Goldsmiths and small casting workshops melt their own gold, silver and copper, and many have neither gas nor a three-phase supply. They need an electric melting furnace that stands on a fireproof bench, works from an ordinary socket, and has a crucible that one person lifts out by hand and pours. It comes with the crucible and the tool that lifts it. It is used indoors, for a few melts each working day, and is sometimes carried to another bench when cold. A worn heater must come out with ordinary tools, without cutting a wire.

We expect to make 3,000 a year. The maker is an appliance firm with its own machining, press, sheet-metal, welding, painting and assembly shops. Its trade suppliers cast, forge, mould, extrude, sinter, print and spin, work ceramics and insulation, and sell electrical parts.

| Need | Target or limit |
|---|---|
| Charge | 3 kg of gold (about 175 cm³ molten), or the same volume of silver or copper |
| Hottest metal | copper, which melts at 1,085 °C |
| Cold start to 3 kg of molten gold | 45 min at most |
| Supply | 230 V, 10 A at most, by a loose cord with an IEC 60320 C13 connector |
| Size, closed | 400 wide × 300 deep × 420 mm high at most |
| Mass with crucible and lifting tool, no metal or cord | 11 kg at most |
| Pull on each carrying grip | 100 N |
| Force to open, one hand | 15 N at most |
| Hand to crucible's centre line while lifting | 200 mm at least |
| Heated casing | out of reach of a flat hand, all round |
| Live parts | reached only with a tool |
| Control fails with the heat on | heating stops by separate means |
| Crucible bursts | the whole charge stays inside, off live parts |

# The design

**What the brief asks in numbers**

- Gold fills about 173 cm³ when molten (3,000 g / 17.3 g/cm³). The crucible weighs about 0.4 kg, so the lifting tool carries 3.4 kg, or 33.4 N.
- The supply allows 2,300 W. I aim for 1,800 W, which leaves room for high mains voltage.
- Three faults shape the inside: a crucible that touches live wire, a crucible that bursts, and a power switch that fails closed.

**1. Hot chamber above, electrics below**

A box beside the chamber would fit: 200 mm of guarded chamber, a 20 mm gap, a 94 mm box and two 37 mm handles make 388 mm. But that box would face the hot wall over its full height. Under the chamber, the electrics face only its bottom, and the warm air rises away from them.

The base is 300 × 240 × 100 mm. A plate stands 20 mm above it on four pillars, and the chamber stands 9 mm above the plate on steatite spacers. The height closed is 380 mm.

**2. A crucible that hangs by its head**

A crucible standing on the chamber floor would need tongs that reach down beside it. This one hangs by a 76 mm head on a ceramic fibre collar, so the part to be gripped stays outside. Its 58 mm body has 2 mm a side in the collar's 62 mm bore. The 45 mm bore is 160 mm deep and holds about 250 cm³. It is turned from graphite, and a pouring notch is milled in the rim.

**3. Wire outside a closed ceramic pot**

Wire facing the crucible would heat it faster, but graphite conducts, and a crucible lowered askew could touch 230 V. So the wire lies in a helical groove outside a pot of porous alumina-mullite, with a 90 mm bore and a 6.5 mm wall. The price is a wire hotter than the chamber, at an estimated 1,270 to 1,290 °C.

The pot has no through hole. Even with the crucible still hanging in it, a burst charge would stand at most 51 mm deep (173 cm³ / 34 cm²), well below the rim. Two ribs hold blind wells for the temperature sensors.

**4. 1.1 mm wire, 59 turns**

The 18.6 m of iron-chromium-aluminium wire gives 28.4 Ω (1.45 × 18.6 / 0.95), so it draws 8.1 A and 1,860 W cold. The surface load is about 2.9 W/cm².

- 0.8 mm wire would need only 9.8 m for the same resistance, and would carry 7.5 W/cm².
- 1.5 mm wire would need 110 turns. At a 2.6 mm pitch that is 286 mm of winding in place of 130, and the furnace would pass 420 mm in height.

The ends are welded to 3 mm rods of the same alloy. These have seven times the section, so they make a seventh of the heat per metre on their way to the base. They run in alumina sheaths, inside a steel duct where they cross the air gap.

**5. Fibre blanket, not firebrick**

Three 12 mm layers make 36 mm of side insulation. Brick of 0.8 g/cm³ in the same 2.3 litres would add 1.5 kg, and with it the mass would reach 11.4 kg, over the limit. It would also soak up about 0.8 MJ (1.5 kg × 1 kJ/kgK × 550 K), or 8 minutes of heating. The estimate of 36 minutes would become 44.

A spun stainless ring presses collar, gasket and pot onto the floor board. The gasket is squeezed from 12 to 8 mm, which takes up growth and the scatter of the stack.

**6. A lid that rests by its own weight**

A loose lid would have to be set down hot on the bench, where a hand can meet it. A sliding lid would first have to rise over the crucible's head, which stands 21 mm above the collar. So the lid is hinged at the rear and opens 125°, where its centre lies about 53 mm behind the pin. It needs no latch or spring.

The lid weighs about 0.5 kg. Its knob is as far from the hinge as its centre, so it lifts with about 5 N.

**7. Tongs that hook, not pinch**

Gripping a plain wall at a friction of 0.2 needs 84 N a side. With jaws 220 mm and fingers about 71 mm from the pivot, that is a 260 N squeeze. Instead, two bowed 6 mm rods enter a 7 mm groove in the crucible's head, and the upper rim rests on them.

Each rod carries half of 33.4 N × 182 mm at its socket, which gives about 143 MPa. Brazing softens the steel there, but even annealed 42CrMo4 yields only at about 400 MPa.

One hand alone would take about 10 N·m at the wrist (33.4 N × 0.29 m). The grips are therefore 228 mm long and take a second hand about 130 mm behind the first. It presses down with about 75 N, while the first carries about 108 N.

**8. Two separate ways to stop the heat**

The controller reads one thermocouple and drives a solid state relay. A safety limiter reads the other and drops a separate power relay at 1,200 °C. A relay that fails closed therefore can't keep the heater on. The limiter stays off until the mains switch is turned off.

**9. Two guards and two handles**

A perforated steel cylinder, 200 mm across, leaves a 10.3 mm air gap round the shell. Through round air holes of 17.5 mm a fingertip could reach the shell, so the air passes through slots 6 mm wide. ISO 13857 asks for 10 mm of distance behind such a slot; the shell lies 11.3 mm behind the guard's face.

At the rear the cylinder is open for about 51 mm, where the hot hinge post stands. A rear guard, a steel channel 70 mm wide, closes this gap up to the post's top. It is screwed to the cool base and stays clear of the open lid.

The glass-filled nylon handles sit on the base's sloping shoulders. Even with all 100 N taken as a central load on a freely supported 68 mm bar, the stress is about 22 MPa.

**Making it at 3,000 a year**

- Base, mounting plate, shell, rear guard and hinge: laser-cut DC01 sheet, bent or rolled, then welded where needed. Holes stay clear of the bends.
- Guard: punched with 6 × 40 mm air slots, 5.5 mm webs between them and six screw holes, then rolled.
- Top ring, lid cup and lid ring: spun, with rounded corners.
- Handles and tong grips: injection moulded, with draft and cored sections.
- Pot: slip cast, drilled before firing. Spacers are pressed and sheaths extruded.
- Floor, collar and lid liner: routed from fibre board. Wraps and gasket: die cut from blanket.
- Heat sink: sawn from an extruded profile. Tong levers: forged, with machined joint faces.
- Element, leads and tong jaws: bent from wire or rod. Duct: sawn from stock. Lid rod: turned from bar.
- Bought: controller, limiter, relays, switch, fused inlet, thermocouples, feet, knob, clips and fasteners.

**Order of assembly**

1. Press in the clinch nuts, weld base, chamber body and lid cup, and coat them.
2. Fit handles, inlet, earth stud, heat sink, relays, limiter, switch and controller.
3. Join the empty shell to the mounting plate, with its earth wire, and screw the plate onto the pillars.
4. Hook the leads into the pot, wind the element and weld its ends. Add floor and wraps, and lower this heater into the shell.
5. Add gasket, collar and top ring.
6. From below, fit sheaths, thermocouples and wiring, then cover and feet.
7. Stick the guard's spacers to their nuts with a dab of waterglass, slide the guard down over them and screw it on. Fit the lid, then the rear guard. Rivet the tongs.
8. Bake out empty; test earth, insulation, control and limiter.

**Check against the brief**

- Charge: met for volume, about 250 cm³ to the brim.
- Copper: to be tested. At the highest setting, 1,150 °C, I expect the melt 30 to 45 K lower. That may leave only 20 K above copper's melting point, which is little for pouring. The highest setting and the limiter's trip must therefore rise, with wire, insulation and sensors to suit; a trial melt must show how far.
- 45 minutes: to be tested; the estimate is 36.
- Supply: met, 8.1 A at 230 V, through a C14 inlet.
- Size: met as drawn, 354 × 256 × 380 mm closed, over handles and controller. The lid's hood must fit into the 40 mm of height left. The open lid reaches 500 mm high and 77 mm behind the base.
- Mass: met as drawn, 9.9 kg. Hood, guard tongues and a new pot must share the 1.1 kg left, so it is to be weighed again.
- Grips: the bar is strong enough, with 22 MPa against about 100 MPa for moist PA6-GF30; the sheet round its screws is to be tested.
- Opening force: met without the hood, about 5 N of the 15 N allowed; the hood's weight is still to be added.
- Hand distance: met, 242 mm to the start of the grip. How steadily two hands lift and pour is to be tried with a cold crucible of full weight.
- Heated casing: missed on top, where the lid and its hinge stand bare, the lid at an expected 310 °C, and the top ring lies only about 2 mm below the guard's edge. A perforated hood on the lid must cover all of them. One that reaches over the hinge would strike the rear guard as the lid opens; one cut away there would leave the hinge bare. Its shape, swing, cooling and opening force are to be worked out. Below the guard's edge, shell and hinge post are out of reach of a flat hand, and the slots keep a fingertip off. But before and behind the mounting plate the guard ends 25 mm above the base, and a finger crooked up under it can touch the shell's lower edge. There the guard needs slotted tongues that reach down to within 6 mm of the base. How hot the guards themselves get is to be measured.
- Live parts: met by layout, behind screwed covers; leakage through the hot pot to a crucible that touches it is to be tested.
- Separate cut-off: met by the circuit; the trip is to be tested. The wire may then reach an estimated 1,340 °C, only 10 K below the pot's rating. The higher trip that copper needs can take the wire past it, so the pot needs a ceramic rated for that, which must still bear thermal shock and will cost more. The wire's own alloy bears about 1,400 °C, which leaves the trip 60 K to rise at most; whether copper needs more is for the trial melt to show.
- Burst crucible: met by volume, in a pot without a through hole; whether the hot, porous ceramic holds the melt is to be tested.
- Heater service: met. The pot lifts out with its element once lid, both guards, top ring, collar, gasket, cover and the leads' nuts and lugs are off. A guard spacer that comes loose is stuck on again.

Temperatures to measure on the first furnace are the lead terminals (about 200 °C expected), the shell's bottom (up to 245 °C), the knob's insert (about 110 °C) and both guards. All of them will rise with the setting; above 260 °C at the shell's bottom, the earth wire there needs a hotter grade.

The model that follows doesn't have the hood, the guard's tongues, the higher setting with what it calls for, or the new pot ceramic yet. All of them hold up its release: hood, tongues and pot because someone could be hurt, the higher setting because you need to pour copper.

design.py (build123d, millimetres) builds the pieces and their assembly, and ends with product, the parts list, where each made piece names the folder of its shop programs. Its other words: bodies: what moves as one, the first standing still; joins: how the copies of a body hold; joints: a tree, each at 0 in the pose drawn; after: joints that move first; holds_by: the pair that keeps a setting, or hand, or load; loose: taken away before the rest moves; stops: copies that meet at the end of a range; order: each copy with the way it comes from, and how far; show: about six seconds of the product at work; in_place: wound, tied or threaded where it sits; yearly: how many are made in a year; spec: the ratings, loads, sizes and flows of such a product; turn: leaves its place by turning; harnesses: wires and cables with their ends, holds and runs, cut to length. Part 1 of 2:

FILE: design.py
"""Benchtop electric melting furnace, 230 V 1800 W, with its 3 kg crucible and tongs."""
from math import asin, atan2, cos, degrees, hypot, radians, sin

from build123d import *


# Sheet and holes
T, BEND_R = 1.2, 1.5  # thickness and inside radius
CLEAR = {3: 3.4, 4: 4.5, 6: 6.6}
CLINCH = {3: (4.2, 6.3, 1.5), 4: (5.4, 7.9, 2), 6: (8.7, 11, 4)}  # hole, body, height

# Base
BASE_W, BASE_FLAT, BASE_D, BASE_H = 300, 244, 240, 100
LIP = 30
FOOT_X, FOOT_Y, FOOT_H, FOOT_SEAT = 105, 104, 12, 3.4
COVER_W = 236
VENT_W, VENT_L, VENT_PITCH = 4, 56, 10
CONTROLLER_AT, CONTROLLER_CUT = (-52, 9), 45.3  # IEC 61554 cut-out, 45 +0.6/-0
SWITCH_AT, SWITCH_CUT = (65, 0), (22, 28.5)
INLET_AT, INLET_CUT, INLET_PITCH = (65, -10), (27.5, 32), 40  # IEC 60320 C14
STUD_AT = (18, 0)  # earth stud
HANDLE_L, HANDLE_W, HANDLE_H, HANDLE_PITCH, HANDLE_DOWN = 104, 18, 37, 86, 11
HANDLE_TOP, HANDLE_KNEE, HANDLE_BAR, HANDLE_WALL, HANDLE_DRAFT = 74, 20, 8, 3, 1

# Inside the base
SINK_X, SINK_L, SINK_W, SINK_H, SINK_BACK, SINK_FIN = -50, 70, 53, 30, 6, 3
SINK_FEET, SINK_PITCH, RELAY_PITCH = 80, 68, 47.6
REAR_VENTS = ((SINK_X, 5), (110, 3))  # middle and number of slots
SENSOR_PITCH, PROBE_D, PROBE_L, PROBE_HEAD, LEAD_HOLE = 24, 6, 120, 8, 9
EARTH_AT, GROMMET_AT, GROMMET_D, GROMMET_BORE = (38, 66), (15, 66), 14, 8  # the chamber's earth wire; its lug passes the bore
BUSH_D, BUSH_L = 13.5, 6  # over the grommet, in the plate, where the shell's heat calls for ceramic
LIMIT_AT, LIMITER_AT, LIMIT_PITCH, LIMIT_FLANGE = (38, 0), (76, 0), 60, 2  # a driver passes the lip to the limiter's terminals
CLIP_W, CLIP_T, CLIP_LINER, CLIP_BEND, CLIP_HOLE, CLIP_REACH = 9, 0.8, 1, 1, 4.3, 12.5  # P-clips; the reach is from the screw to the bundle
MAINS_CLIP, SIGNAL_CLIP = 6, 3  # bores
MAINS_CLIPS = [(86.5, 44, 0), (86.5, -44, 0), (-10, 2.5, -90), (-49.5, 38, 0)]  # each screw, hidden by the mounting plate, and the angle at which its bundle lies
SIGNAL_CLIPS = [(-86.5, 30, 180), (42, 56.5, -90)]
DUCT_W, DUCT_L, DUCT_T, DUCT_PLAY = 20, 40, 1.5, 1.5

# Mounting plate, shell and guard
PLATE_W, PLATE_D, PLATE_H, PLATE_SCREWS, PILLAR_L = 186, 164, 11, (164, 128), 20
PLATE_T, CHAMBER_SCREWS = 1.5, 112
SPACER_D, SPACER_BORE, SPACER_L = 15, 5.5, 9
SHELL_D, SHELL_H = 177.4, 187
RING_T, RING_SKIRT, RING_R, RING_PLAY = 0.8, 14, 2, 0.4
RING_SCREWS, RING_SCREW_DROP, RING_HOLE = (45, 135, 225, 315), 9, 3.8
GUARD_D, GUARD_H, GUARD_T, GUARD_Z, GUARD_SPAN = 200, 198, 1, 138, 331
GUARD_SLOT, GUARD_PITCH, GUARD_COLUMNS, GUARD_ROWS, GUARD_SCREW_HOLE = (40, 6), 23, 48, 3, 5.5  # the slots keep a fingertip out
REAR_GUARD_W, REAR_GUARD_DEPTH, REAR_GUARD_TAB, REAR_GUARD_GAP = 70, 21.7, (60, 16), 0.3  # the gap is over the deck
GUARD_NUT_HOLE, GUARD_NUT_HEAD, GUARD_NUT_L, GUARD_NUT_ROOM = 7, 1, 8, 14  # M5 rivet nuts and their room in the lining
PILOT = {2.9: 2.3, 3.5: 2.7}  # for tapping screws

# Lining and element
COLLAR_D, COLLAR_BORE, COLLAR_H, COLLAR_R, COLLAR_FLANGE, COLLAR_STEP = 118, 62, 18, 1, 150, 14
FIBRE_D, FLOOR_H, FLOOR_SEAT, FLOOR_POCKET, FLOOR_SLOT = 174.6, 30, 6.5, (10, 5), 14
CARRIER_D, CARRIER_BORE, CARRIER_H, CARRIER_FLOOR, CARRIER_R = 103, 90, 142.5, 8, 2
RIB_R, RIB_W, WELL_D, WELL_DEPTH = 41, 12, 7, 67  # two ribs have a blind well for a thermocouple, the third anchors the long lead
BLANKET, WRAP_SEAMS, WINDOW_ANGLE, GASKET_FITTED = 12, (5, 6.5, 0.5), 10, 8  # seams in degrees; the top ring squeezes the gasket by a third
WIRE_D, COIL_PITCH, COIL_TURNS, COIL_GAP, TAIL_R, TAIL_L = 1.1, 2.2, 59, 20, 2, 9  # 18.6 m of FeCrAl: 28.4 ohm cold
TRACK_W, TRACK_DEPTH = 1.2, 2  # the hot wire grows 0.8 outward, and stays in its groove
LEAD_D, LEAD_BEND, LEAD_THREAD, LEAD_END, ANCHOR_D, ANCHOR_Z = 3, 4.5, 14, 10, 3.5, 3.5  # cold ends of 7 times the wire's section
SHEATH_D, SHEATH_BORE, SHEATH_DROP, SHORT_SHEATH, LONG_SHEATH = 7, 3.5, 12, 68, 202  # each ends at its lead's bend

# Lid and hinge; heights from the collar's top, with the lid shut
LID_D, LID_H, LID_T, LID_R, LID_VENT, LID_OPEN = 116, 43, 1.5, 3, 10, 125
LINER_D, LINER_MOUTH, LINER_BORE, LINER_DEPTH, LINER_R = 100, 96, 90, 28, 4  # the mouth swings clear of a crucible that hangs 3 off centre
LID_RING_T, LID_SKIRT, LID_SCREWS, LID_SCREW_Z, LID_RING_HOLE = 1, 13, (30, 150, 270), 8, 3.2
LID_ROD_D, LID_ROD_L, LID_ROD_Z, LID_ROD_THREAD, LID_ROD_LEAD = 8, 51, 22, (6, 10), 0.7
HINGE_T, HINGE_Y, HINGE_Z, HINGE_HOLE, HINGE_EAR = 2, 95.5, 24, 4.5, 7
HINGE_PLAY = 0.2  # the lock nut isn't drawn tight
LEAF_W, LEAF_RISE, LEAF_TAIL = 39, 12, 6
POST_W, POST_BACK, POST_FOOT, POST_STEP, POST_FRONT, POST_EAR_R = 44, 18, 5, 46, 88.5, 4

# Crucible and tongs
CRUCIBLE_D, CRUCIBLE_BORE, CRUCIBLE_L, CRUCIBLE_FLOOR = 58, 45, 149, 10
CRUCIBLE_R, CRUCIBLE_NECK_R, CRUCIBLE_EDGE, CRUCIBLE_MOUTH = 2, 1, 1.5, 2.5
SPOUT_D, SPOUT_DEPTH, SPOUT_SLOPE = 12, 1.5, 12  # the pouring notch, and its depth at the rim
HEAD_D, GROOVE_D, RIM = 76, 64, 7  # the head is a rim, a groove and a rim, each RIM high
JAW_D, JAW_OFFSET, JAW_R, JAW_END, JAW_SPLAY = 6, 15, 12, 140, 2.4
REACH, NOSE_L, NOSE_W, SOCKET_L, SOCKET_D = 220, 38, 13, 14, 6.1
LEVER_T, BOSS_D, LAP_D, LAP_PLAY, PIVOT_HOLE, SHOULDER, TONGS_OPEN = 12, 24, 25, 0.05, 6.1, 16, 24
TANG_AT, TANG_ANGLE, TANG_L, TANG_W, TANG_T, TANG_TAPER = (20, -10.5), -5, 222, 10, 8.5, 0.8
GRIP_L, GRIP_START = 228, 2  # room for two hands
BEADS, BEAD_RISE, GRIP_TIGHT = (30, 60), 0.6, 1
SWING_Z, SWING_ARM, SWING_TILT, SWING_WAY, TONGS_WAY = 962, 614, 14, 30, 5

# Worked out
MID_Z = FOOT_H + T + BASE_H / 2
DECK_Z = MID_Z + BASE_H / 2
PLATE_Z = DECK_Z + PILLAR_L
SHELL_Z = PLATE_Z + PLATE_T + SPACER_L
HEARTH_Z = SHELL_Z + T + FLOOR_H
CARRIER_Z = HEARTH_Z - FLOOR_SEAT
COLLAR_Z = CARRIER_Z + CARRIER_H + GASKET_FITTED
RING_Z = COLLAR_Z + COLLAR_STEP + RING_T
MOUTH_Z = COLLAR_Z + COLLAR_H
PIN_Z = MOUTH_Z + HINGE_Z
REAR_GUARD_H = PIN_Z + HINGE_EAR - DECK_Z - REAR_GUARD_GAP
SHEATH_Z = DECK_Z - T - SHEATH_DROP
DUCT_H = SHELL_Z - DUCT_PLAY - DECK_Z
COIL_R = CARRIER_D / 2 - TRACK_DEPTH + WIRE_D / 2 + 0.05
COIL_START, COIL_ANGLE = 180 + COIL_GAP / 2, 360 * COIL_TURNS - COIL_GAP
COIL_RISE, COIL_H = ANCHOR_Z + (LEAD_D + WIRE_D) / 2, COIL_PITCH * COIL_ANGLE / 360
LEAD_R = CARRIER_D / 2 + 1.5 * BLANKET  # the leads run down in the middle wrap
ANCHORS = [Rot(0, 0, COIL_START) * Pos(0, -TAIL_R, ANCHOR_Z),  # of the short and the long lead, on the carrier; x points outward
           Rot(0, 0, -COIL_START) * Pos(0, TAIL_R, 2 * COIL_RISE + COIL_H - ANCHOR_Z)]
LEAD_DROPS = [CARRIER_Z + anchor.position.Z - SHEATH_Z + LEAD_END for anchor in ANCHORS]
WRAP_H, OUTER_WRAP_H = CARRIER_H - FLOOR_SEAT, COLLAR_Z + COLLAR_STEP - RING_R - HEARTH_Z
SLOPE = degrees(atan2(BASE_H, BASE_W - BASE_FLAT))
GUARD_STEP = degrees(GUARD_PITCH / (GUARD_D / 2 - GUARD_T / 2))
GUARD_SCREWS = [(k * GUARD_STEP, row * GUARD_PITCH) for k in (0, 9, -9) for row in (-3, 3)]  # angle, height from the middle
GUARD_MID = GUARD_Z + GUARD_H / 2
SHELL_HOLES = [(a, GUARD_MID + z - SHELL_Z, GUARD_NUT_HOLE) for a, z in GUARD_SCREWS] + [(a, RING_Z - RING_SCREW_DROP - SHELL_Z, PILOT[3.5]) for a in RING_SCREWS]
POST_STOP = (LEAF_RISE - (POST_BACK - HINGE_T) * sin(radians(LID_OPEN))) / cos(radians(LID_OPEN))  # the open leaf lies on this edge
POST_DROP = PIN_Z - SHELL_Z - POST_FOOT
POST_TOE = ((SHELL_D / 2) ** 2 - (POST_W / 2 - HINGE_T) ** 2) ** 0.5 - HINGE_Y
POST_FLANGE = [(POST_TOE, -POST_DROP), (POST_TOE, -POST_STEP), (POST_FRONT - HINGE_Y, -POST_STEP),  # it steps back to clear the top ring
               (POST_FRONT - HINGE_Y, HINGE_EAR), (HINGE_EAR, HINGE_EAR), (HINGE_EAR, POST_STOP)]
LEAF_FLAT = LEAF_W / 2 - 2 * HINGE_T
LEAF_NOSE = ((LID_D / 2) ** 2 - LEAF_FLAT ** 2) ** 0.5 - HINGE_Y
JAW_RING = GROOVE_D / 2 + JAW_D / 2
JAW_KNEE = degrees(asin((JAW_OFFSET + JAW_R) / (JAW_RING + JAW_R)))
JAW_LEG = REACH - NOSE_L + SOCKET_L
JAW_STRAIGHT = JAW_LEG - (JAW_RING + JAW_R) * cos(radians(JAW_KNEE))

FEET = [(x, y) for x in (-FOOT_X, FOOT_X) for y in (-FOOT_Y, FOOT_Y)]
COVER_SCREWS = [(-FOOT_X, 0), (FOOT_X, 0)]
REAR_GUARD_SCREWS = [(-22, 42), (22, 42)]  # on the rear panel
PILLARS = [(i * PLATE_SCREWS[0] / 2, j * PLATE_SCREWS[1] / 2) for i in (-1, 1) for j in (-1, 1)]
PROPS = [(i * CHAMBER_SCREWS / 2, j * CHAMBER_SCREWS / 2) for i in (-1, 1) for j in (-1, 1)]
LIMIT_SCREWS = [(x, y + j * LIMIT_PITCH / 2) for x, y in (LIMIT_AT, LIMITER_AT) for j in (-1, 1)]
CLIP_SCREWS = [(x, y) for x, y, _ in MAINS_CLIPS + SIGNAL_CLIPS]
LEADS = [tuple((anchor * Pos(LEAD_R, 0)).position)[:2] for anchor in ANCHORS]
DUCT_AT = (LEADS[0][0], 0)
PROBES = [(0, -RIB_R), (0, RIB_R)]  # for the controller and for the limiter
PROBE_SCREWS = [(x + i * SENSOR_PITCH / 2, y) for x, y in PROBES for i in (-1, 1)]
LOW = (Align.CENTER, Align.CENTER, Align.MIN)
HIGH = (Align.CENTER, Align.CENTER, Align.MAX)
FLIP = Rot(180, 0, 0)


def polar(r, angle):
    return r * cos(radians(angle)), r * sin(radians(angle))


def radial(angle, r, z):
    """A place on a cylinder, facing outward; the angle counts from the front."""
    return Rot(0, 0, angle) * Pos(0, -r, z) * Rot(90, 0, 0)


def pair(pitch, at=(0, 0)):
    return [(at[0] - pitch / 2, at[1]), (at[0] + pitch / 2, at[1])]


def holes(d, places, depth=None):
    with Locations(*places):
        Hole(d / 2, depth)


def shoulder(side):
    """A handle's seat on a sloping shoulder: x along the base, z outward."""
    return Pos(side * (BASE_W + BASE_FLAT) / 4, 0, BASE_H / 4) * Rot(0, side * SLOPE, 0) * Pos(side * HANDLE_DOWN, 0) * Rot(0, 0, 90)


def channel(width, depth, t, r):
    """A folded U section: its back lies on y = 0, its legs point to -y."""
    with BuildSketch(mode=Mode.PRIVATE) as section:
        Rectangle(width, depth, align=(Align.CENTER, Align.MAX))
        fillet(section.vertices().group_by(Axis.Y)[-1], r + t)
        with Locations((0, -t)):
            RectangleRounded(width - 2 * t, 2 * depth, r, align=(Align.CENTER, Align.MAX), mode=Mode.SUBTRACT)
    return section.sketch


def base_outline():
    with BuildSketch(mode=Mode.PRIVATE) as outline:
        half = [(BASE_FLAT / 2, -BASE_H / 2), (BASE_W / 2, 0), (BASE_FLAT / 2, BASE_H / 2)]
        Polygon(*half, *[(-x, -y) for x, y in half], align=None)
        fillet(outline.vertices(), BEND_R + T)
    return outline.sketch


def cap(d, height, t, r, hole):
    """A spun cap: its top lies on z = 0, its skirt hangs down."""
    with BuildPart() as part:
        Cylinder(d / 2, height, align=HIGH)
        fillet(part.edges().sort_by(Axis.Z)[-1], r + t)
        offset(amount=-t, openings=part.faces().sort_by(Axis.Z)[0])
        Hole(hole / 2)
    return part.part


def tube(d, bore, length, edge=0):
    with BuildPart() as part:
        Cylinder(d / 2, length, align=LOW)
        if edge:
            chamfer(part.edges().filter_by(GeomType.CIRCLE), edge)
        Cylinder(bore / 2, length, align=LOW, mode=Mode.SUBTRACT)
    return part.part


# ---- Base ----

def make_hood():
    with BuildPart() as hood:
        with BuildSketch(Plane.XZ):
            add(base_outline())
            offset(amount=-T, mode=Mode.SUBTRACT)
            with Locations((0, -BASE_H / 2)):
                Rectangle(BASE_FLAT - 2 * LIP, 4 * T, mode=Mode.SUBTRACT)
        extrude(amount=BASE_D / 2 - T, both=True)
        with Locations((0, 0, BASE_H / 2)):
            holes(CLINCH[4][0], PILLARS + LIMIT_SCREWS + CLIP_SCREWS, 2 * T)
            holes(CLINCH[3][0], PROBE_SCREWS, 2 * T)
            holes(LEAD_HOLE, LEADS + PROBES, 2 * T)
            holes(GROMMET_D, [GROMMET_AT], 2 * T)
        with Locations((0, 0, -BASE_H / 2)):
            holes(CLINCH[4][0], FEET + COVER_SCREWS, 2 * T)
        with Locations(shoulder(-1), shoulder(1)):
            holes(CLINCH[6][0], pair(HANDLE_PITCH), 2 * T)
    return hood.part


def make_front_panel():
    with BuildPart() as panel:
        with BuildSketch():
            add(base_outline())
            with Locations(CONTROLLER_AT):
                Rectangle(CONTROLLER_CUT, CONTROLLER_CUT, mode=Mode.SUBTRACT)
            with Locations(SWITCH_AT):
                Rectangle(*SWITCH_CUT, mode=Mode.SUBTRACT)
        extrude(amount=T)
    return panel.part


def make_rear_panel():
    with BuildPart() as panel:
        with BuildSketch():
            add(base_outline())
            with Locations(INLET_AT):
                RectangleRounded(*INLET_CUT, 2, mode=Mode.SUBTRACT)
            for x, count in REAR_VENTS:
                with Locations((x, 0)), GridLocations(VENT_PITCH, 0, count, 1):
                    SlotOverall(VENT_L, VENT_W, rotation=90, mode=Mode.SUBTRACT)
        extrude(amount=T)
        holes(CLINCH[3][0], pair(INLET_PITCH, INLET_AT))
        holes(CLEAR[4], [*pair(SINK_PITCH, (SINK_X, 0)), STUD_AT])
        holes(CLINCH[4][0], REAR_GUARD_SCREWS)
    return panel.part


def make_cover():
    with BuildPart() as cover:
        with BuildSketch():
            RectangleRounded(COVER_W, BASE_D - 2 * T, 4)
            with Locations((0, -70)), GridLocations(VENT_PITCH, 0, 13, 1):
                SlotOverall(VENT_L, VENT_W, rotation=90, mode=Mode.SUBTRACT)
        extrude(amount=T)
        holes(CLEAR[4], FEET + COVER_SCREWS)
    return cover.part


def make_duct():  # stands on the deck round the heater's leads, and keeps tools and spilt metal from them
    with BuildPart() as duct:
        with BuildSketch():
            RectangleRounded(DUCT_W, DUCT_L, 2 * DUCT_T)
            offset(amount=-DUCT_T, mode=Mode.SUBTRACT)
        extrude(amount=DUCT_H)
    return duct.part


def handle_window():
    """The room for the fingers, and the hollow under the bar."""
    span, high = 2 * HANDLE_PITCH - HANDLE_L, HANDLE_H - HANDLE_BAR
    with BuildPart() as window:
        with BuildSketch(Plane.XZ) as side:
            Trapezoid(span, high, 90 - HANDLE_DRAFT, align=(Align.CENTER, Align.MIN))
            fillet(side.vertices().group_by(Axis.Y)[-1], 2)
        extrude(amount=3 * HANDLE_W, both=True)
        with BuildSketch(Plane.XY.offset(high - 2)):
            RectangleRounded(span - 1.5, HANDLE_W - 2 * HANDLE_WALL - 1, 2)
        extrude(amount=HANDLE_BAR - HANDLE_WALL + 2, taper=HANDLE_DRAFT)
    return window.part


def make_handle():
    well = HANDLE_W - 2 * HANDLE_WALL - 1
    with BuildPart() as handle:
        with BuildSketch():
            RectangleRounded(HANDLE_L, HANDLE_W, 3)
        extrude(amount=HANDLE_H, taper=HANDLE_DRAFT)
        with BuildSketch(Plane.XZ):
            Polygon((HANDLE_L / 2, HANDLE_KNEE), (HANDLE_L / 2, HANDLE_H), (HANDLE_TOP / 2, HANDLE_H), align=None)
            mirror(about=Plane.YZ)
        extrude(amount=HANDLE_W, both=True, mode=Mode.SUBTRACT)
        chamfer(handle.edges().filter_by(Axis.X).group_by(Axis.Z)[-1], 1.5)
        add(handle_window(), mode=Mode.SUBTRACT)
        for x, _ in pair(HANDLE_PITCH):
            with BuildSketch(Plane.XY.offset(HANDLE_WALL)), Locations((x, 0)):
                RectangleRounded(well, well, 4)
            extrude(amount=HANDLE_H, taper=-HANDLE_DRAFT, mode=Mode.SUBTRACT)
        holes(CLEAR[6], pair(HANDLE_PITCH))
    return handle.part


def sink_section():
    with BuildSketch(mode=Mode.PRIVATE) as section:
        down = (Align.CENTER, Align.MAX)
        Rectangle(SINK_FEET, SINK_BACK, align=down)
        Rectangle(SINK_W, SINK_H, align=down)
        Rectangle(SINK_W - 2 * SINK_FIN, SINK_H - SINK_BACK, align=down, mode=Mode.SUBTRACT)
        with Locations((0, -SINK_BACK)), GridLocations(VENT_PITCH, 0, 4, 1):
            Rectangle(SINK_FIN, SINK_H - SINK_BACK, align=down)
    return section.sketch


SINK_TAPS = [Pos(x, -SINK_BACK, 0) * Rot(90, 0, 0) for x, _ in pair(SINK_PITCH)] + [Pos(0, -SINK_H, z) * Rot(90, 0, 0) for z, _ in pair(RELAY_PITCH)]


def make_heat_sink():
    with BuildPart() as sink:
        extrude(sink_section(), amount=SINK_L / 2, both=True)
        holes(4, SINK_TAPS, SINK_BACK)
    return sink.part


# ---- Chamber ----

CORNER = BEND_R + PLATE_T + 0.8  # each flange of the mounting plate ends this far from the corner


def plate_openings():
    with BuildSketch(mode=Mode.PRIVATE) as openings:
        for d, places in ((CLEAR[4], PILLARS + PROPS), (LEAD_HOLE, PROBES), (GROMMET_D, [GROMMET_AT])):
            with Locations(*places):
                Circle(d / 2)
        with Locations(DUCT_AT):
            RectangleRounded(DUCT_W + 2 * DUCT_PLAY, DUCT_L + 2 * DUCT_PLAY, 2 * DUCT_T)
    return openings.sketch


def make_plate():
    with BuildPart() as plate:
        for plane, across, along in ((Plane.XZ, PLATE_W, PLATE_D), (Plane.YZ, PLATE_D, PLATE_W)):
            with BuildSketch(plane), Locations((0, PLATE_T)):
                add(channel(across, PLATE_H, PLATE_T, BEND_R))
            extrude(amount=along / 2 - CORNER, both=True)
        extrude(plate_openings(), amount=PLATE_T, mode=Mode.SUBTRACT)
    return plate.part


def make_spacer():
    return tube(SPACER_D, SPACER_BORE, SPACER_L, 0.4)


def make_shell():
    with BuildPart() as shell:
        add(tube(SHELL_D, SHELL_D - 2 * T, SHELL_H))
        for angle, z, d in SHELL_HOLES:
            holes(d, [radial(angle, SHELL_D / 2, z)], 2 * T)
    return shell.part


def make_shell_bottom():
    with BuildPart() as bottom:
        Cylinder(SHELL_D / 2 - T, T, align=LOW)
        holes(CLINCH[4][0], [*PROPS, EARTH_AT])
        holes(LEAD_HOLE, LEADS + PROBES)
    return bottom.part


RING_D, RING_BORE = SHELL_D + 2 * (RING_PLAY + RING_T), COLLAR_D + 1
RING_HOLES = [radial(a, RING_D / 2, -RING_SCREW_DROP) for a in RING_SCREWS]


def make_top_ring():
    with BuildPart() as ring:
        add(cap(RING_D, RING_SKIRT, RING_T, RING_R, RING_BORE))
        holes(RING_HOLE, RING_HOLES, 2 * RING_T)
    return ring.part


def make_guard():
    with BuildPart() as slot:
        with BuildSketch():
            SlotOverall(*GUARD_SLOT, rotation=90)
        extrude(amount=2 * GUARD_T, both=True)
    with BuildPart() as guard:
        with BuildSketch(Plane.YZ.rotated((0, 0, -GUARD_SPAN / 2))), Locations((GUARD_T / 2 - GUARD_D / 2, 0)):
            Rectangle(GUARD_T, GUARD_H)
        revolve(axis=Axis.Z, revolution_arc=GUARD_SPAN)
        grid = GridLocations(GUARD_STEP / 2, 2 * GUARD_PITCH, GUARD_COLUMNS, GUARD_ROWS)
        with Locations(*[radial(p.position.X, GUARD_D / 2, p.position.Y) for p in grid]):
            add(slot.part, mode=Mode.SUBTRACT)
        holes(GUARD_SCREW_HOLE, [radial(a, GUARD_D / 2, z) for a, z in GUARD_SCREWS], 3 * GUARD_T)
    return guard.part


def make_rear_guard():
    """It screens the hinge post; y = 0 is the rear panel's outer face."""
    with BuildPart() as screen:
        with BuildSketch(), Locations((0, T)):
            add(channel(REAR_GUARD_W, REAR_GUARD_DEPTH, T, BEND_R))
        extrude(amount=REAR_GUARD_H)
        with BuildSketch(Plane.XZ), Locations((0, REAR_GUARD_H / 2)), GridLocations(VENT_PITCH, VENT_L + 8, 5, 3):
            SlotOverall(VENT_L, VENT_W, rotation=90)
        extrude(amount=2 * T, both=True, mode=Mode.SUBTRACT)
        with Locations((0, T / 2, 0)):
            Box(REAR_GUARD_TAB[0], T, REAR_GUARD_TAB[1], align=HIGH)
        holes(CLEAR[4], [Pos(x, 0, y - BASE_H / 2 - REAR_GUARD_GAP) * Rot(90, 0, 0) for x, y in REAR_GUARD_SCREWS])
    return screen.part


def make_collar():
    with BuildPart() as collar:
        Cylinder(COLLAR_D / 2, COLLAR_H, align=LOW)
        Cylinder(COLLAR_FLANGE / 2, COLLAR_STEP, align=LOW)  # lies under the top ring
        Hole(COLLAR_BORE / 2)
        fillet(collar.edges().group_by(Axis.Z)[-1], COLLAR_R)
    return collar.part


def make_gasket():  # at its free thickness
    return tube(COLLAR_FLANGE, CARRIER_BORE, BLANKET)


SEAT_D, SHEATH_HOLE, FLOOR_POCKETS = CARRIER_D + 2, SHEATH_D + 0.5, [*PROPS, EARTH_AT]


def make_floor():
    with BuildPart() as floor:
        with BuildSketch():
            Circle(FIBRE_D / 2)
            with Locations(*[Rot(0, 0, a) * Pos(0, -FIBRE_D / 2) for a, _ in GUARD_SCREWS[::2]]):  # it passes the rivet nuts
                SlotOverall(2 * GUARD_NUT_ROOM, GUARD_NUT_ROOM, rotation=90, mode=Mode.SUBTRACT)
        extrude(amount=FLOOR_H)
        with BuildSketch(Plane.XY.offset(FLOOR_H)):
            Circle(SEAT_D / 2)
            with Locations(Rot(0, 0, SEAM_ANGLE).inverse() * Pos(LEAD_R / 2, 0)):  # way for the short lead
                SlotCenterToCenter(LEAD_R, FLOOR_SLOT)
        extrude(amount=-FLOOR_SEAT, mode=Mode.SUBTRACT)
        holes(SHEATH_HOLE, LEADS + PROBES)
        holes(FLOOR_POCKET[0], FLOOR_POCKETS, FLOOR_POCKET[1])  # room for the clinch nuts
    return floor.part


SEAM_ANGLE = degrees(atan2(LEADS[1][1], LEADS[1][0]))
WRAPS = [(CARRIER_D / 2 + k * BLANKET, height, seam + WRAP_SEAMS[k] / 2, 360 - WRAP_SEAMS[k])  # inside radius, height, where it starts, angle
         for k, (height, seam) in enumerate(((WRAP_H, SEAM_ANGLE), (WRAP_H, SEAM_ANGLE), (OUTER_WRAP_H, 90)))]
WRAP_WINDOWS = [(a - 90 - WINDOW_ANGLE / 2, GUARD_MID + z - HEARTH_Z - GUARD_NUT_ROOM / 2) for a, z in GUARD_SCREWS[1::2]]  # first corners


def wrap(r, height, start, angle):
    """One layer of fibre blanket round the heater."""
    with BuildPart() as layer:
        with BuildSketch(Plane.XZ.rotated((0, 0, start))), Locations((r, 0)):
            Rectangle(BLANKET, height, align=Align.MIN)
        revolve(axis=Axis.Z, revolution_arc=angle)
    return layer.part


def make_inner_wrap():  # it closes the winding's groove, and gives way as the wire grows
    return wrap(*WRAPS[0])


def make_middle_wrap():  # the long sheath lies in its seam
    return wrap(*WRAPS[1])


def make_outer_wrap():
    with BuildPart() as layer:
        add(wrap(*WRAPS[2]))
        for start, z in WRAP_WINDOWS:  # room for the upper rivet nuts
            add(Pos(0, 0, z) * wrap(WRAPS[2][0], GUARD_NUT_ROOM, start, WINDOW_ANGLE), mode=Mode.SUBTRACT)
    return layer.part


def make_carrier():  # a closed pot, which holds the melt of a burst crucible
    with BuildPart() as turn:
        with BuildLine():
            Helix(COIL_PITCH, COIL_PITCH, CARRIER_D / 2)
        with BuildSketch(Plane.XZ), Locations((CARRIER_D / 2, 0)):
            Rectangle(2 * TRACK_DEPTH, TRACK_W)
        sweep(is_frenet=True)
    with BuildPart() as carrier:
        Cylinder(CARRIER_D / 2, CARRIER_H, align=LOW)
        with BuildSketch(Plane.XY.offset(CARRIER_FLOOR)) as room:
            Circle(CARRIER_BORE / 2)
            with Locations(*[Rot(0, 0, a) * Pos(RIB_R + RIB_W / 2, 0) for a in (-90, 90, SEAM_ANGLE)]):
                SlotCenterToCenter(RIB_W, RIB_W, mode=Mode.SUBTRACT)
            fillet([v for v in room.vertices() if hypot(v.X, v.Y) > CARRIER_BORE / 2 - 0.1 and v.X < RIB_W], CARRIER_R)
        extrude(amount=CARRIER_H, mode=Mode.SUBTRACT)
        fillet(carrier.edges().filter_by_position(Axis.Z, CARRIER_FLOOR, CARRIER_FLOOR), CARRIER_R - 0.5)
        holes(WELL_D, PROBES, WELL_DEPTH)
        with Locations(*[Pos(0, 0, COIL_RISE + (k - COIL_GAP / 720) * COIL_PITCH) * Rot(0, 0, 180) for k in range(COIL_TURNS)]):
            add(turn.part, mode=Mode.SUBTRACT)
        holes(ANCHOR_D, [anchor * Pos(CARRIER_D / 2, 0) * Rot(0, 90, 0) for anchor in ANCHORS], CARRIER_D / 2 - RIB_R + 1)
    return carrier.part


def make_element():  # each end turns out of the groove and is welded along a lead
    with BuildPart() as element:
        with BuildLine() as path:
            for k in range(COIL_TURNS):
                Helix(COIL_PITCH, min(COIL_PITCH, COIL_H - k * COIL_PITCH), COIL_R, center=(0, 0, k * COIL_PITCH))
            coil = path.wire()
            for end, heading in ((coil @ 0, -(coil % 0)), (coil @ 1, coil % 1)):
                out = Vector(end.X, end.Y).normalized()
                bend = TangentArc(end, end + (heading + out) * TAIL_R, tangent=heading)
                Line(bend @ 1, bend @ 1 + out * TAIL_L)
        with BuildSketch(path.wire() ^ 0):
            Circle(WIRE_D / 2)
        sweep(path=path.wire())
    return element.part


def lead_out(drop):
    """A cold end: its hook points to -x and sticks in the carrier, its M3 end hangs in the base."""
    with BuildPart() as rod:
        with BuildLine():
            FilletPolyline((0, 0, -drop), (0, 0, 0), (RIB_R - LEAD_R, 0, 0), radius=LEAD_BEND)
        with BuildSketch(Plane.XY.offset(-drop)):
            Circle(LEAD_D / 2)
        sweep()
    return rod.part


def make_short_lead():
    return lead_out(LEAD_DROPS[0])


def make_long_lead():
    return lead_out(LEAD_DROPS[1])


def make_short_sheath():
    return tube(SHEATH_D, SHEATH_BORE, SHORT_SHEATH)


def make_long_sheath():
    return tube(SHEATH_D, SHEATH_BORE, LONG_SHEATH)


# ---- Hinge and lid ----

def make_post():
    """The hinge's axis is x. The top edge of the web stops the lid."""
    with BuildPart() as post:
        with BuildSketch(Plane.XY.offset(-POST_DROP)), Locations((0, POST_BACK)):
            add(channel(POST_W, POST_BACK - POST_TOE, HINGE_T, HINGE_T))
        extrude(amount=POST_DROP + HINGE_EAR)
        with BuildSketch(Plane.YZ) as side:
            Polygon((POST_BACK, -POST_DROP), *POST_FLANGE, (POST_BACK, POST_STOP), align=None)
            fillet(side.vertices().group_by(Axis.Y)[-1], POST_EAR_R)
            Circle(HINGE_HOLE / 2, mode=Mode.SUBTRACT)
        extrude(amount=POST_W, both=True, mode=Mode.INTERSECT)
    return post.part


def make_leaf():
    with BuildPart() as leaf:
        with BuildSketch(Plane.XZ.offset(-LEAF_TAIL)), Locations((0, LEAF_RISE)):
            add(channel(LEAF_W, LEAF_RISE + HINGE_EAR, HINGE_T, HINGE_T))
        extrude(amount=LEAF_TAIL - LEAF_NOSE)
        fillet(leaf.edges().filter_by(Axis.X).group_by(Axis.Z)[0].group_by(Axis.Y)[-1], LEAF_TAIL)
        holes(LID_D, [(0, -HINGE_Y)])  # sits on the cup
        holes(HINGE_HOLE, [Rot(0, 90, 0)])
    return leaf.part


LID_RING_D, LID_RING_BORE = LID_D + 2 * (RING_PLAY + LID_RING_T), LINER_D + 2 * RING_PLAY
CUP_H = LID_H - LID_RING_T - RING_R
CUP_HOLES = [radial(a, LID_D / 2, LID_SCREW_Z - LID_H) for a in LID_SCREWS]
LID_RING_HOLES = [FLIP * radial(a, LID_RING_D / 2, LID_SCREW_Z) for a in LID_SCREWS]


def make_lid_cup():
    with BuildPart() as cup:
        add(cap(LID_D, CUP_H, LID_T, LID_R, LID_VENT))
        holes(PILOT[2.9], CUP_HOLES, 2 * LID_T)
    return cup.part


def make_lid_ring():
    with BuildPart() as ring:
        add(cap(LID_RING_D, LID_SKIRT, LID_RING_T, RING_R, LID_RING_BORE))
        holes(LID_RING_HOLE, LID_RING_HOLES, 2 * LID_RING_T)
    return ring.part


LINER_BODY, LINER_H = LID_D - 2 * (LID_T + RING_PLAY), LID_H - LID_T


def make_liner():
    """Its lip lies flush in the lid ring, which takes the lid's fall."""
    with BuildPart() as liner:
        Cylinder(LINER_D / 2, LID_RING_T, align=LOW)
        with Locations((0, 0, LID_RING_T)):
            Cylinder(LINER_BODY / 2, LINER_H - LID_RING_T, align=LOW)
        fillet(liner.edges().sort_by(Axis.Z)[-1], LID_R)
        Cone(LINER_MOUTH / 2, LINER_BORE / 2, LINER_DEPTH, align=LOW, mode=Mode.SUBTRACT)
        fillet(liner.edges().filter_by_position(Axis.Z, LINER_DEPTH, LINER_DEPTH), LINER_R)
        Hole(LID_VENT / 2)
    return liner.part


def make_lid_rod():
    with BuildPart() as rod:
        Cylinder(LID_ROD_D / 2, LID_ROD_L, align=HIGH)
        Cylinder(LID_ROD_THREAD[0] / 2, LID_ROD_THREAD[1], align=LOW)  # M6 for the knob's brass insert
        chamfer(rod.edges().sort_by(Axis.Z)[-1], LID_ROD_LEAD)
    return rod.part


# ---- Crucible and tongs ----

SPOUT = Pos(-HEAD_D / 2, 0, 3 * RIM - SPOUT_DEPTH) * Rot(0, SPOUT_SLOPE, 0) * Pos(0, 0, SPOUT_D / 2)  # the notch's axis is x


def make_crucible():
    """z = 0 is the shoulder by which it hangs in the collar."""
    body, head, groove, bore = CRUCIBLE_D / 2, HEAD_D / 2, GROOVE_D / 2, CRUCIBLE_BORE / 2
    with BuildPart() as crucible:
        with BuildSketch(Plane.XZ) as section:
            Polygon((0, -CRUCIBLE_L), (body, -CRUCIBLE_L), (body, 0), (head, 0), (head, RIM), (groove, RIM), (groove, 2 * RIM), (head, 2 * RIM),
                    (head, 3 * RIM), (bore, 3 * RIM), (bore, CRUCIBLE_FLOOR - CRUCIBLE_L), (0, CRUCIBLE_FLOOR - CRUCIBLE_L), align=None)
            corners = lambda *points: [v for v in section.vertices() if (round(v.X, 3), round(v.Y, 3)) in points]
            fillet(corners((body, -CRUCIBLE_L), (bore, CRUCIBLE_FLOOR - CRUCIBLE_L)), CRUCIBLE_R)
            fillet(corners((body, 0)), CRUCIBLE_NECK_R)
            chamfer(corners((head, 0), (head, 3 * RIM)), CRUCIBLE_EDGE)
            chamfer(corners((bore, 3 * RIM)), CRUCIBLE_MOUTH)
        revolve(axis=Axis.Z)
        holes(SPOUT_D, [SPOUT * Rot(0, 90, 0)], bore)
    return crucible.part


def make_jaw():
    """Its ring lies about the crucible's axis."""
    with BuildPart() as jaw:
        with BuildLine():
            leg = Line((JAW_LEG, JAW_OFFSET), (JAW_LEG - JAW_STRAIGHT, JAW_OFFSET))
            bow = JernArc(leg @ 1, leg % 1, JAW_R, JAW_KNEE - 90)
            JernArc(bow @ 1, bow % 1, JAW_RING, JAW_END - JAW_KNEE)
        with BuildSketch(Plane.YZ.offset(JAW_LEG)), Locations((JAW_OFFSET, 0)):
            Circle(JAW_D / 2)
        sweep()
    return jaw.part


JAW = Pos(-REACH, 0) * Rot(0, 0, -JAW_SPLAY)  # the jaw, the tang and the socket's floor, seen from the lever's pivot
TANG = Pos(*TANG_AT) * Rot(0, 0, TANG_ANGLE)
SOCKET = JAW * Pos(JAW_LEG, JAW_OFFSET) * Rot(0, -90, 0)


def lever_forging():
    stop = polar(SHOULDER, 90 + TONGS_OPEN / 2)  # the shoulders meet when the tongs are wide open
    nose = [(-NOSE_L, 0.6), (-0.1, 0.6), stop, (-14, stop[1]), (-22, NOSE_W), (-NOSE_L, NOSE_W)]  # the noses meet before a hard squeeze sets the jaws
    neck = [(-stop[0], -stop[1]), (TANG_AT[0] - 1, -SHOULDER), (TANG_AT[0] + 1, -5), (10, -2), (0.4, -2)]
    tang = [(TANG * Pos(x, y)).position for x, y in ((-6, -TANG_W / 2), (TANG_L, TANG_TAPER - TANG_W / 2), (TANG_L, TANG_W / 2 - TANG_TAPER), (-6, TANG_W / 2))]
    with BuildPart() as forging:
        for outline, thick in ((nose, LEVER_T), (neck, LEVER_T), (tang, TANG_T)):
            with BuildSketch() as plan:
                Polygon(*outline, align=None)
                fillet(plan.vertices(), 1.5)
            extrude(amount=thick / 2, taper=5)
        for x in BEADS:  # they keep the grip on
            with BuildSketch(), Locations(TANG * Pos(x, 0)):
                Circle(TANG_W / 2 - TANG_TAPER * x / TANG_L + BEAD_RISE)
            extrude(amount=TANG_T / 2, taper=5)
        with BuildSketch():
            Circle(BOSS_D / 2)
        extrude(amount=LEVER_T / 2, taper=5)
        mirror(about=Plane.XY)
    return forging.part


def make_lever():
    with BuildPart() as lever:
        add(lever_forging())
        with Locations((0, 0, -LAP_PLAY)):
            Cylinder(LAP_D / 2, LEVER_T, align=LOW, mode=Mode.SUBTRACT)
        Hole(PIVOT_HOLE / 2)
        with Locations(SOCKET):
            Cylinder(SOCKET_D / 2, 2 * SOCKET_L, align=LOW, mode=Mode.SUBTRACT)
            Cone(0, SOCKET_D / 2, 0.3 * SOCKET_D, align=HIGH, mode=Mode.SUBTRACT)
    return lever.part


def grip_pocket():  # it stretches over the tang
    with BuildPart() as pocket:
        with BuildSketch():
            RectangleRounded(TANG_W - GRIP_TIGHT, TANG_T, 1)
        extrude(amount=TANG_L, taper=0.22)
    return pocket.part


def make_grip():
    with BuildPart() as grip:
        for z, out, wide, thick in ((0, 3, 24, 17.5), (4, 3.1, 23.6, 17.2), (12, 0, 17.5, 16.5), (GRIP_L - 4, 0, 14.5, 13.5), (GRIP_L, 0, 9, 8)):
            with BuildSketch(Plane.XY.offset(z)), Locations((-out, 0)):
                RectangleRounded(wide, thick, 0.4 * thick)
        loft(ruled=True)
        add(grip_pocket(), mode=Mode.SUBTRACT)
    return grip.part


# ---- Bought parts ----

def make_screw(d, length):
    """Pan head with a cross recess: ISO 7045, or a pointed tapping screw."""
    head, high = {2.9: (5.5, 2.4), 3: (5.6, 2.4), 3.5: (6.6, 2.9), 4: (8, 3.1), 5: (9.5, 3.7)}[d]
    with BuildPart() as screw:
        Cylinder(d / 2, length, align=HIGH)
        chamfer(screw.edges().sort_by(Axis.Z)[0], (0.39 if d in PILOT else 0.12) * d)
        Cylinder(head / 2, high, align=LOW)
        fillet(screw.edges().sort_by(Axis.Z)[-1], 0.65 * high)
        with Locations((0, 0, high)), PolarLocations(0, 2, angular_range=180):
            Box(d, 0.22 * d, high, mode=Mode.SUBTRACT)
    return screw.part


def make_socket_screw(d, length, countersunk=False):
    head, key = {3: (6.72, 2), 4: (7, 3), 6: (10, 5)}[d]
    with BuildPart() as screw:
        Cylinder(d / 2, length, align=HIGH)
        if countersunk:
            Cone(d / 2, head / 2, (head - d) / 2, align=HIGH)
        else:
            Cylinder(head / 2, d, align=LOW)
        with BuildSketch(screw.faces().sort_by(Axis.Z)[-1]):
            RegularPolygon(key / 2, 6, major_radius=False)
        extrude(amount=-0.45 * d, mode=Mode.SUBTRACT)
    return screw.part


def make_nut(m, high=0):  # a lock nut is higher by its collar
    flats = {3: 5.5, 4: 7}[m]
    with BuildPart() as nut:
        with BuildSketch():
            RegularPolygon(flats / 2, 6, major_radius=False)
        extrude(amount=0.8 * m)
        if high:
            Cylinder(flats / 2 - 0.2, high, align=LOW)
        Hole(m / 2)
    return nut.part


def make_rivet_nut():  # M5, at its length as set; the folded collar is left out
    with BuildPart() as nut:
        Cylinder(5, GUARD_NUT_HEAD, align=LOW)
        Cylinder(GUARD_NUT_HOLE / 2 - 0.05, GUARD_NUT_L, align=HIGH)
        Hole(2.5)
        Hole(2.8, GUARD_NUT_L - 5.5)
    return nut.part


def make_pillar():  # M4, male below and female above
    with BuildPart() as pillar:
        with BuildSketch():
            RegularPolygon(3.5, 6, major_radius=False, rotation=30)
        extrude(amount=PILLAR_L)
        Cylinder(2, 8, align=HIGH)
        holes(4, [(0, 0, PILLAR_L)], 8)
    return pillar.part


def make_clinch_nut(m):
    shank, body, high = CLINCH[m]
    with BuildPart() as nut:
        Cylinder(body / 2, high, align=LOW)
        Cylinder(shank / 2, 0.9, align=HIGH)
        Hole(m / 2)
    return nut.part


def make_rivet():  # as set, from a 6 x 20 blank; a shim in the lap keeps the play while it is headed
    with BuildPart() as rivet:
        with BuildSketch(Plane.XZ):
            with BuildLine():
                Polyline((0, 3.6), (0, -LEVER_T / 2), (3, -LEVER_T / 2), (3, 0), (5.25, 0))
                RadiusArc((5.25, 0), (0, 3.6), -5.7)
            make_face()
        revolve(axis=Axis.Z)
        mirror(about=Plane.XY.offset(-LEVER_T / 2))
    return rivet.part


def make_foot_washer():
    with BuildPart() as washer, Locations((0, 0, -FOOT_SEAT)):
        add(tube(10.6, 4.3, 1))
    return washer.part


def make_foot():
    with BuildPart() as foot:
        Cone(8.5, 10, FOOT_H, align=HIGH)
        fillet(foot.edges().sort_by(Axis.Z)[0], 1.2)
        Hole(2.15)
        holes(9, [(0, 0, -FOOT_H)], FOOT_H - FOOT_SEAT)
        add(make_foot_washer(), mode=Mode.SUBTRACT)
    return foot.part


def make_knob():
    with BuildPart() as knob:
        with Locations((0, 0, 11.5)):
            Sphere(14)
        split(bisect_by=Plane.XY)
        Hole(LID_ROD_THREAD[0] / 2, 14)
    return knob.part


def make_grommet():
    with BuildPart() as grommet:
        with Locations((0, 0, 1), (0, 0, -T - 1)):
            Cylinder(GROMMET_D / 2 + 2, 2)
        fillet(grommet.edges().filter_by(GeomType.CIRCLE), 0.8)
        Cylinder(GROMMET_D / 2, T, align=HIGH)
        Hole(GROMMET_BORE / 2)
    return grommet.part


def make_bush():
    with BuildPart() as bush:
        Cylinder(GROMMET_D / 2 + 2, 2, align=LOW)
        Cylinder(BUSH_D / 2, BUSH_L, align=HIGH)
        Hole(GROMMET_BORE / 2)
        rims = bush.edges().filter_by(GeomType.CIRCLE).group_by(Axis.Z)
        fillet(rims[0] + rims[-1], 0.8)
    return bush.part


def clip_loop(bore):
    """The middle of a P-clip's loop, seen from its screw; the bundle runs along z."""
    return Pos(CLIP_REACH, 0, CLIP_T + CLIP_LINER + bore / 2) * Rot(90, 0, 0)


def make_clip(bore):  # as screwed shut
    r = bore / 2 + CLIP_LINER + CLIP_T
    with BuildPart() as clip:
        with BuildSketch(Plane.XZ) as band:
            with Locations((-CLIP_W / 2, 0)):
                Rectangle(CLIP_W / 2 + CLIP_REACH, 2 * CLIP_T, align=Align.MIN)
            with Locations((CLIP_REACH, r)):
                Circle(r)
                Circle(r - CLIP_T, mode=Mode.SUBTRACT)
            fillet(band.vertices().sort_by_distance((CLIP_REACH - r, 2 * CLIP_T))[0], CLIP_BEND)
        extrude(amount=CLIP_W / 2, both=True)
        fillet(clip.edges().filter_by(Axis.Z).group_by(Axis.X)[0], 0.4 * CLIP_W)
        Hole(CLIP_HOLE / 2)
    return clip.part


def make_clip_liner(bore):  # its lips over the band's edges are left out
    wide = CLIP_W + 2 * CLIP_LINER
    with BuildPart() as liner, Locations(clip_loop(bore) * Pos(0, 0, -wide / 2)):
        add(tube(bore + 2 * CLIP_LINER, bore, wide))
    return liner.part


def make_lug(m):
    with BuildPart() as lug:
        with BuildSketch():
            Circle(m)
            Rectangle(8, 3.6, align=(Align.MIN, Align.CENTER))
        extrude(amount=1.6)
        Hole(m / 2 + 0.15)
        with Locations(Pos(7, 0, 2.1) * Rot(0, 90, 0)):
            add(tube(4.2, 2.6, 7))
    return lug.part


CONTROLLER_BODY, CONTROLLER_DEPTH, CONTROLLER_FRONT = 44.4, 84, 11
CONTROLLER_TERMINALS = [Pos(x, (k - 2.5) * 6.2, 2 - CONTROLLER_DEPTH) for x in (-17.7, 17.7) for k in range(6)]


def make_controller():
    with BuildPart() as case:
        Box(48, 48, CONTROLLER_FRONT, align=LOW)
        chamfer(case.edges().group_by(Axis.Z)[-1], 1.5)
        with Locations((0, 5, CONTROLLER_FRONT)):
            Box(41, 31, 1.2, mode=Mode.SUBTRACT)  # window
        Box(CONTROLLER_BODY, CONTROLLER_BODY, CONTROLLER_DEPTH, align=HIGH)
        with Locations(*CONTROLLER_TERMINALS):
            Box(9, 5.3, 6, mode=Mode.SUBTRACT)
    return case.part


def make_controller_keys():
    with BuildPart() as keys:
        with BuildSketch(Plane.XY.offset(CONTROLLER_FRONT)), Locations((0, -16)), GridLocations(10, 0, 4, 1):
            RectangleRounded(8, 5, 1)
        extrude(amount=0.6)
    return keys.part


def make_controller_digits():
    with BuildPart() as digits:
        with BuildSketch(Plane.XY.offset(CONTROLLER_FRONT - 0.6)), Locations((0, 5)), GridLocations(8, 14, 4, 2):
            Rectangle(5.5, 10)
            with GridLocations(0, 4.4, 1, 2):
                Rectangle(3, 3.2, mode=Mode.SUBTRACT)
        with BuildSketch(Plane.XY.offset(CONTROLLER_FRONT - 0.6)):  # lamps
            with Locations(*[(-18, y) for y in (13, 7, 0, -6)], *[(18, y) for y in (16, 9, -6)]):
                Rectangle(2.5, 1.5)
        extrude(amount=0.2)
    return digits.part


def make_controller_terminals():
    with BuildPart() as terminals, Locations(*CONTROLLER_TERMINALS):
        Cylinder(2.5, 3, align=LOW)
    return terminals.part


def make_controller_clamp():
    with BuildPart() as clamp:
        Box(CONTROLLER_BODY + 3.4, CONTROLLER_BODY + 3.4, 10, align=HIGH)
        Box(CONTROLLER_BODY / 2, CONTROLLER_BODY + 2.8, 26, align=HIGH)
        Box(CONTROLLER_BODY + 0.2, CONTROLLER_BODY + 0.2, 26, align=HIGH, mode=Mode.SUBTRACT)
    return clamp.part


SWITCH_TABS = [Pos(x, y, -26) for x in (0, 10) for y in (-5.5, 5.5)]
ROCKER = Pos(0, 0, 1.1)


def make_switch():
    wide, long = SWITCH_CUT
    with BuildPart() as housing:
        Box(31, 25, 2.2, align=LOW)
        chamfer(housing.edges().group_by(Axis.Z)[-1], 0.5)
        Box(long - 0.3, wide - 0.3, 17, align=HIGH)
        with BuildSketch(Plane.XZ):  # snaps
            Polygon((long / 2 - 0.2, -T), (long / 2 - 0.2, -11), (long / 2 + 0.6, -3), (long / 2 + 0.1, -T), align=None)
            mirror(about=Plane.YZ)
        extrude(amount=5, both=True)
        Box(long - 2.3, wide - 1.7, 11.2, mode=Mode.SUBTRACT)
        holes(1.3, [ROCKER * Rot(90, 0, 0)], wide / 2 - 0.4)
        with Locations(*SWITCH_TABS):
            Box(0.8, 6.3, 9, align=LOW)
    return housing.part


def make_rocker():
    with BuildPart() as rocker:
        with BuildSketch(Plane.XZ):
            Circle(12.9)
            Polygon((0, 1.4), (-13, 3.2), (-13, -2), (13, -2), (13, 3.2), align=None, mode=Mode.INTERSECT)
        extrude(amount=10, both=True)
        Cylinder(0.6, 21.1, rotation=(90, 0, 0))
    return rocker.part


INLET_TABS = [Pos(-7, 3, -32), Pos(7, 3, -32), Pos(0, 7, -32)]  # live, neutral, earth

def make_inlet():
    with BuildPart() as inlet:
        with BuildSketch():
            RectangleRounded(31, 36, 2)
            SlotCenterToCenter(INLET_PITCH, 10)
        extrude(amount=3)
        with BuildSketch():
            RectangleRounded(INLET_CUT[0] - 0.4, INLET_CUT[1] - 0.4, 2.3)
        extrude(amount=-24)
        with BuildSketch(Plane.XY.offset(3)):
            Polygon((-12.3, -3.3), (12.3, -3.3), (12.3, 8.3), (7.3, 13.3), (-7.3, 13.3), (-12.3, 8.3), align=None)
        extrude(amount=-16.5, mode=Mode.SUBTRACT)
        with Locations(*INLET_TABS):
            Box(0.8, 6.3, 8, align=LOW)
            with Locations((0, 0, 18)):
                Box(2, 4, 15.5, align=LOW)
        with BuildSketch(Plane.XY.offset(3)), Locations((0, -10.2)):  # fuse drawer
            Rectangle(24, 8)
            Rectangle(23, 7, mode=Mode.SUBTRACT)
        extrude(amount=-1.5, mode=Mode.SUBTRACT)
        with Locations((0, 0, 3)), Locations(*pair(INLET_PITCH)):
            CounterSinkHole(CLEAR[3] / 2, 3.36, counter_sink_angle=90)
    return inlet.part


RELAY_TERMINALS = [Pos(x, y, 18) for x in (-24.3, 24.3) for y in (-12.7, 12.7)]  # mains 1, 2; control 4, 3


def make_relay_base():
    with BuildPart() as base:
        Box(60, 45, 3, align=LOW)
        holes(CLEAR[4], pair(RELAY_PITCH))
    return base.part


def make_relay():
    with BuildPart() as body:
        with Locations((0, 0, 3)):
            Box(59, 44, 20, align=LOW)
        with Locations(*pair(RELAY_PITCH + 10)):
            Box(20, 10, 50, mode=Mode.SUBTRACT)
        with Locations(*RELAY_TERMINALS), Locations((0, 0, -4)):
            Box(12, 11, 10, align=LOW, mode=Mode.SUBTRACT)
    return body.part


def make_relay_terminals():
    with BuildPart() as terminals, Locations(*RELAY_TERMINALS):
        Cylinder(4, 4, align=HIGH)
    return terminals.part


LIMIT_TABS = [Pos(x, y, 58) for x in (-12, 16) for y in (-9, 9)]  # contact, coil


def flanged_case(width, height):
    with BuildPart() as body:
        Box(50.5, width, height, align=LOW)
        with BuildSketch():
            SlotCenterToCenter(LIMIT_PITCH, 9)
        extrude(amount=LIMIT_FLANGE)
        holes(CLEAR[4], pair(LIMIT_PITCH))
    return body.part


def make_limit_relay():
    return flanged_case(33.5, 47)


def make_limit_tabs():
    with BuildPart() as tabs, Locations(*LIMIT_TABS):
        Box(0.8, 6.3, 11, align=HIGH)
    return tabs.part


LIMITER_TERMINALS = [Pos(x, y, 53) for x in (-18, -6, 18) for y in (-8, 8)]  # supply, contact, thermocouple


def make_limiter():
    return flanged_case(30, 50)


def make_limiter_terminals():
    with BuildPart() as terminals, Locations(*LIMITER_TERMINALS):
        Cylinder(3, 3, align=HIGH)
    return terminals.part


PROBE_TERMINALS = [Pos(0, y, -PROBE_HEAD - 6) for y in (-8, 8)]


def make_thermocouple():
    with BuildPart() as probe:
        Cylinder(PROBE_D / 2, PROBE_L, align=LOW)
        fillet(probe.edges().sort_by(Axis.Z)[-1], 2.5)
        Cylinder(17, PROBE_HEAD, align=HIGH)
        holes(CLEAR[3], pair(SENSOR_PITCH))
    return probe.part


def make_thermocouple_terminals():
    with BuildPart() as terminals, Locations(*PROBE_TERMINALS):
        Cylinder(3, 6, align=LOW)
    return terminals.part


# ---- Places ----

BASE = Pos(0, 0, MID_Z)
FRONT = BASE * Pos(0, -BASE_D / 2) * Rot(90, 0, 0)  # the outer face of each panel; z points to the front on both
REAR = BASE * Pos(0, BASE_D / 2) * Rot(90, 0, 0)
HANDLES = [BASE * shoulder(side) for side in (-1, 1)]
HANDLE_HOLES = [place * Pos(p) for place in HANDLES for p in pair(HANDLE_PITCH)]
CONTROLLER = FRONT * Pos(CONTROLLER_AT)
SWITCH = FRONT * Pos(SWITCH_AT) * Rot(0, 0, -90)
INLET = REAR * Pos(INLET_AT) * Rot(0, 180, 0)
STUD = REAR * Pos(STUD_AT)
REAR_GUARD = Pos(0, BASE_D / 2, DECK_Z + REAR_GUARD_GAP)
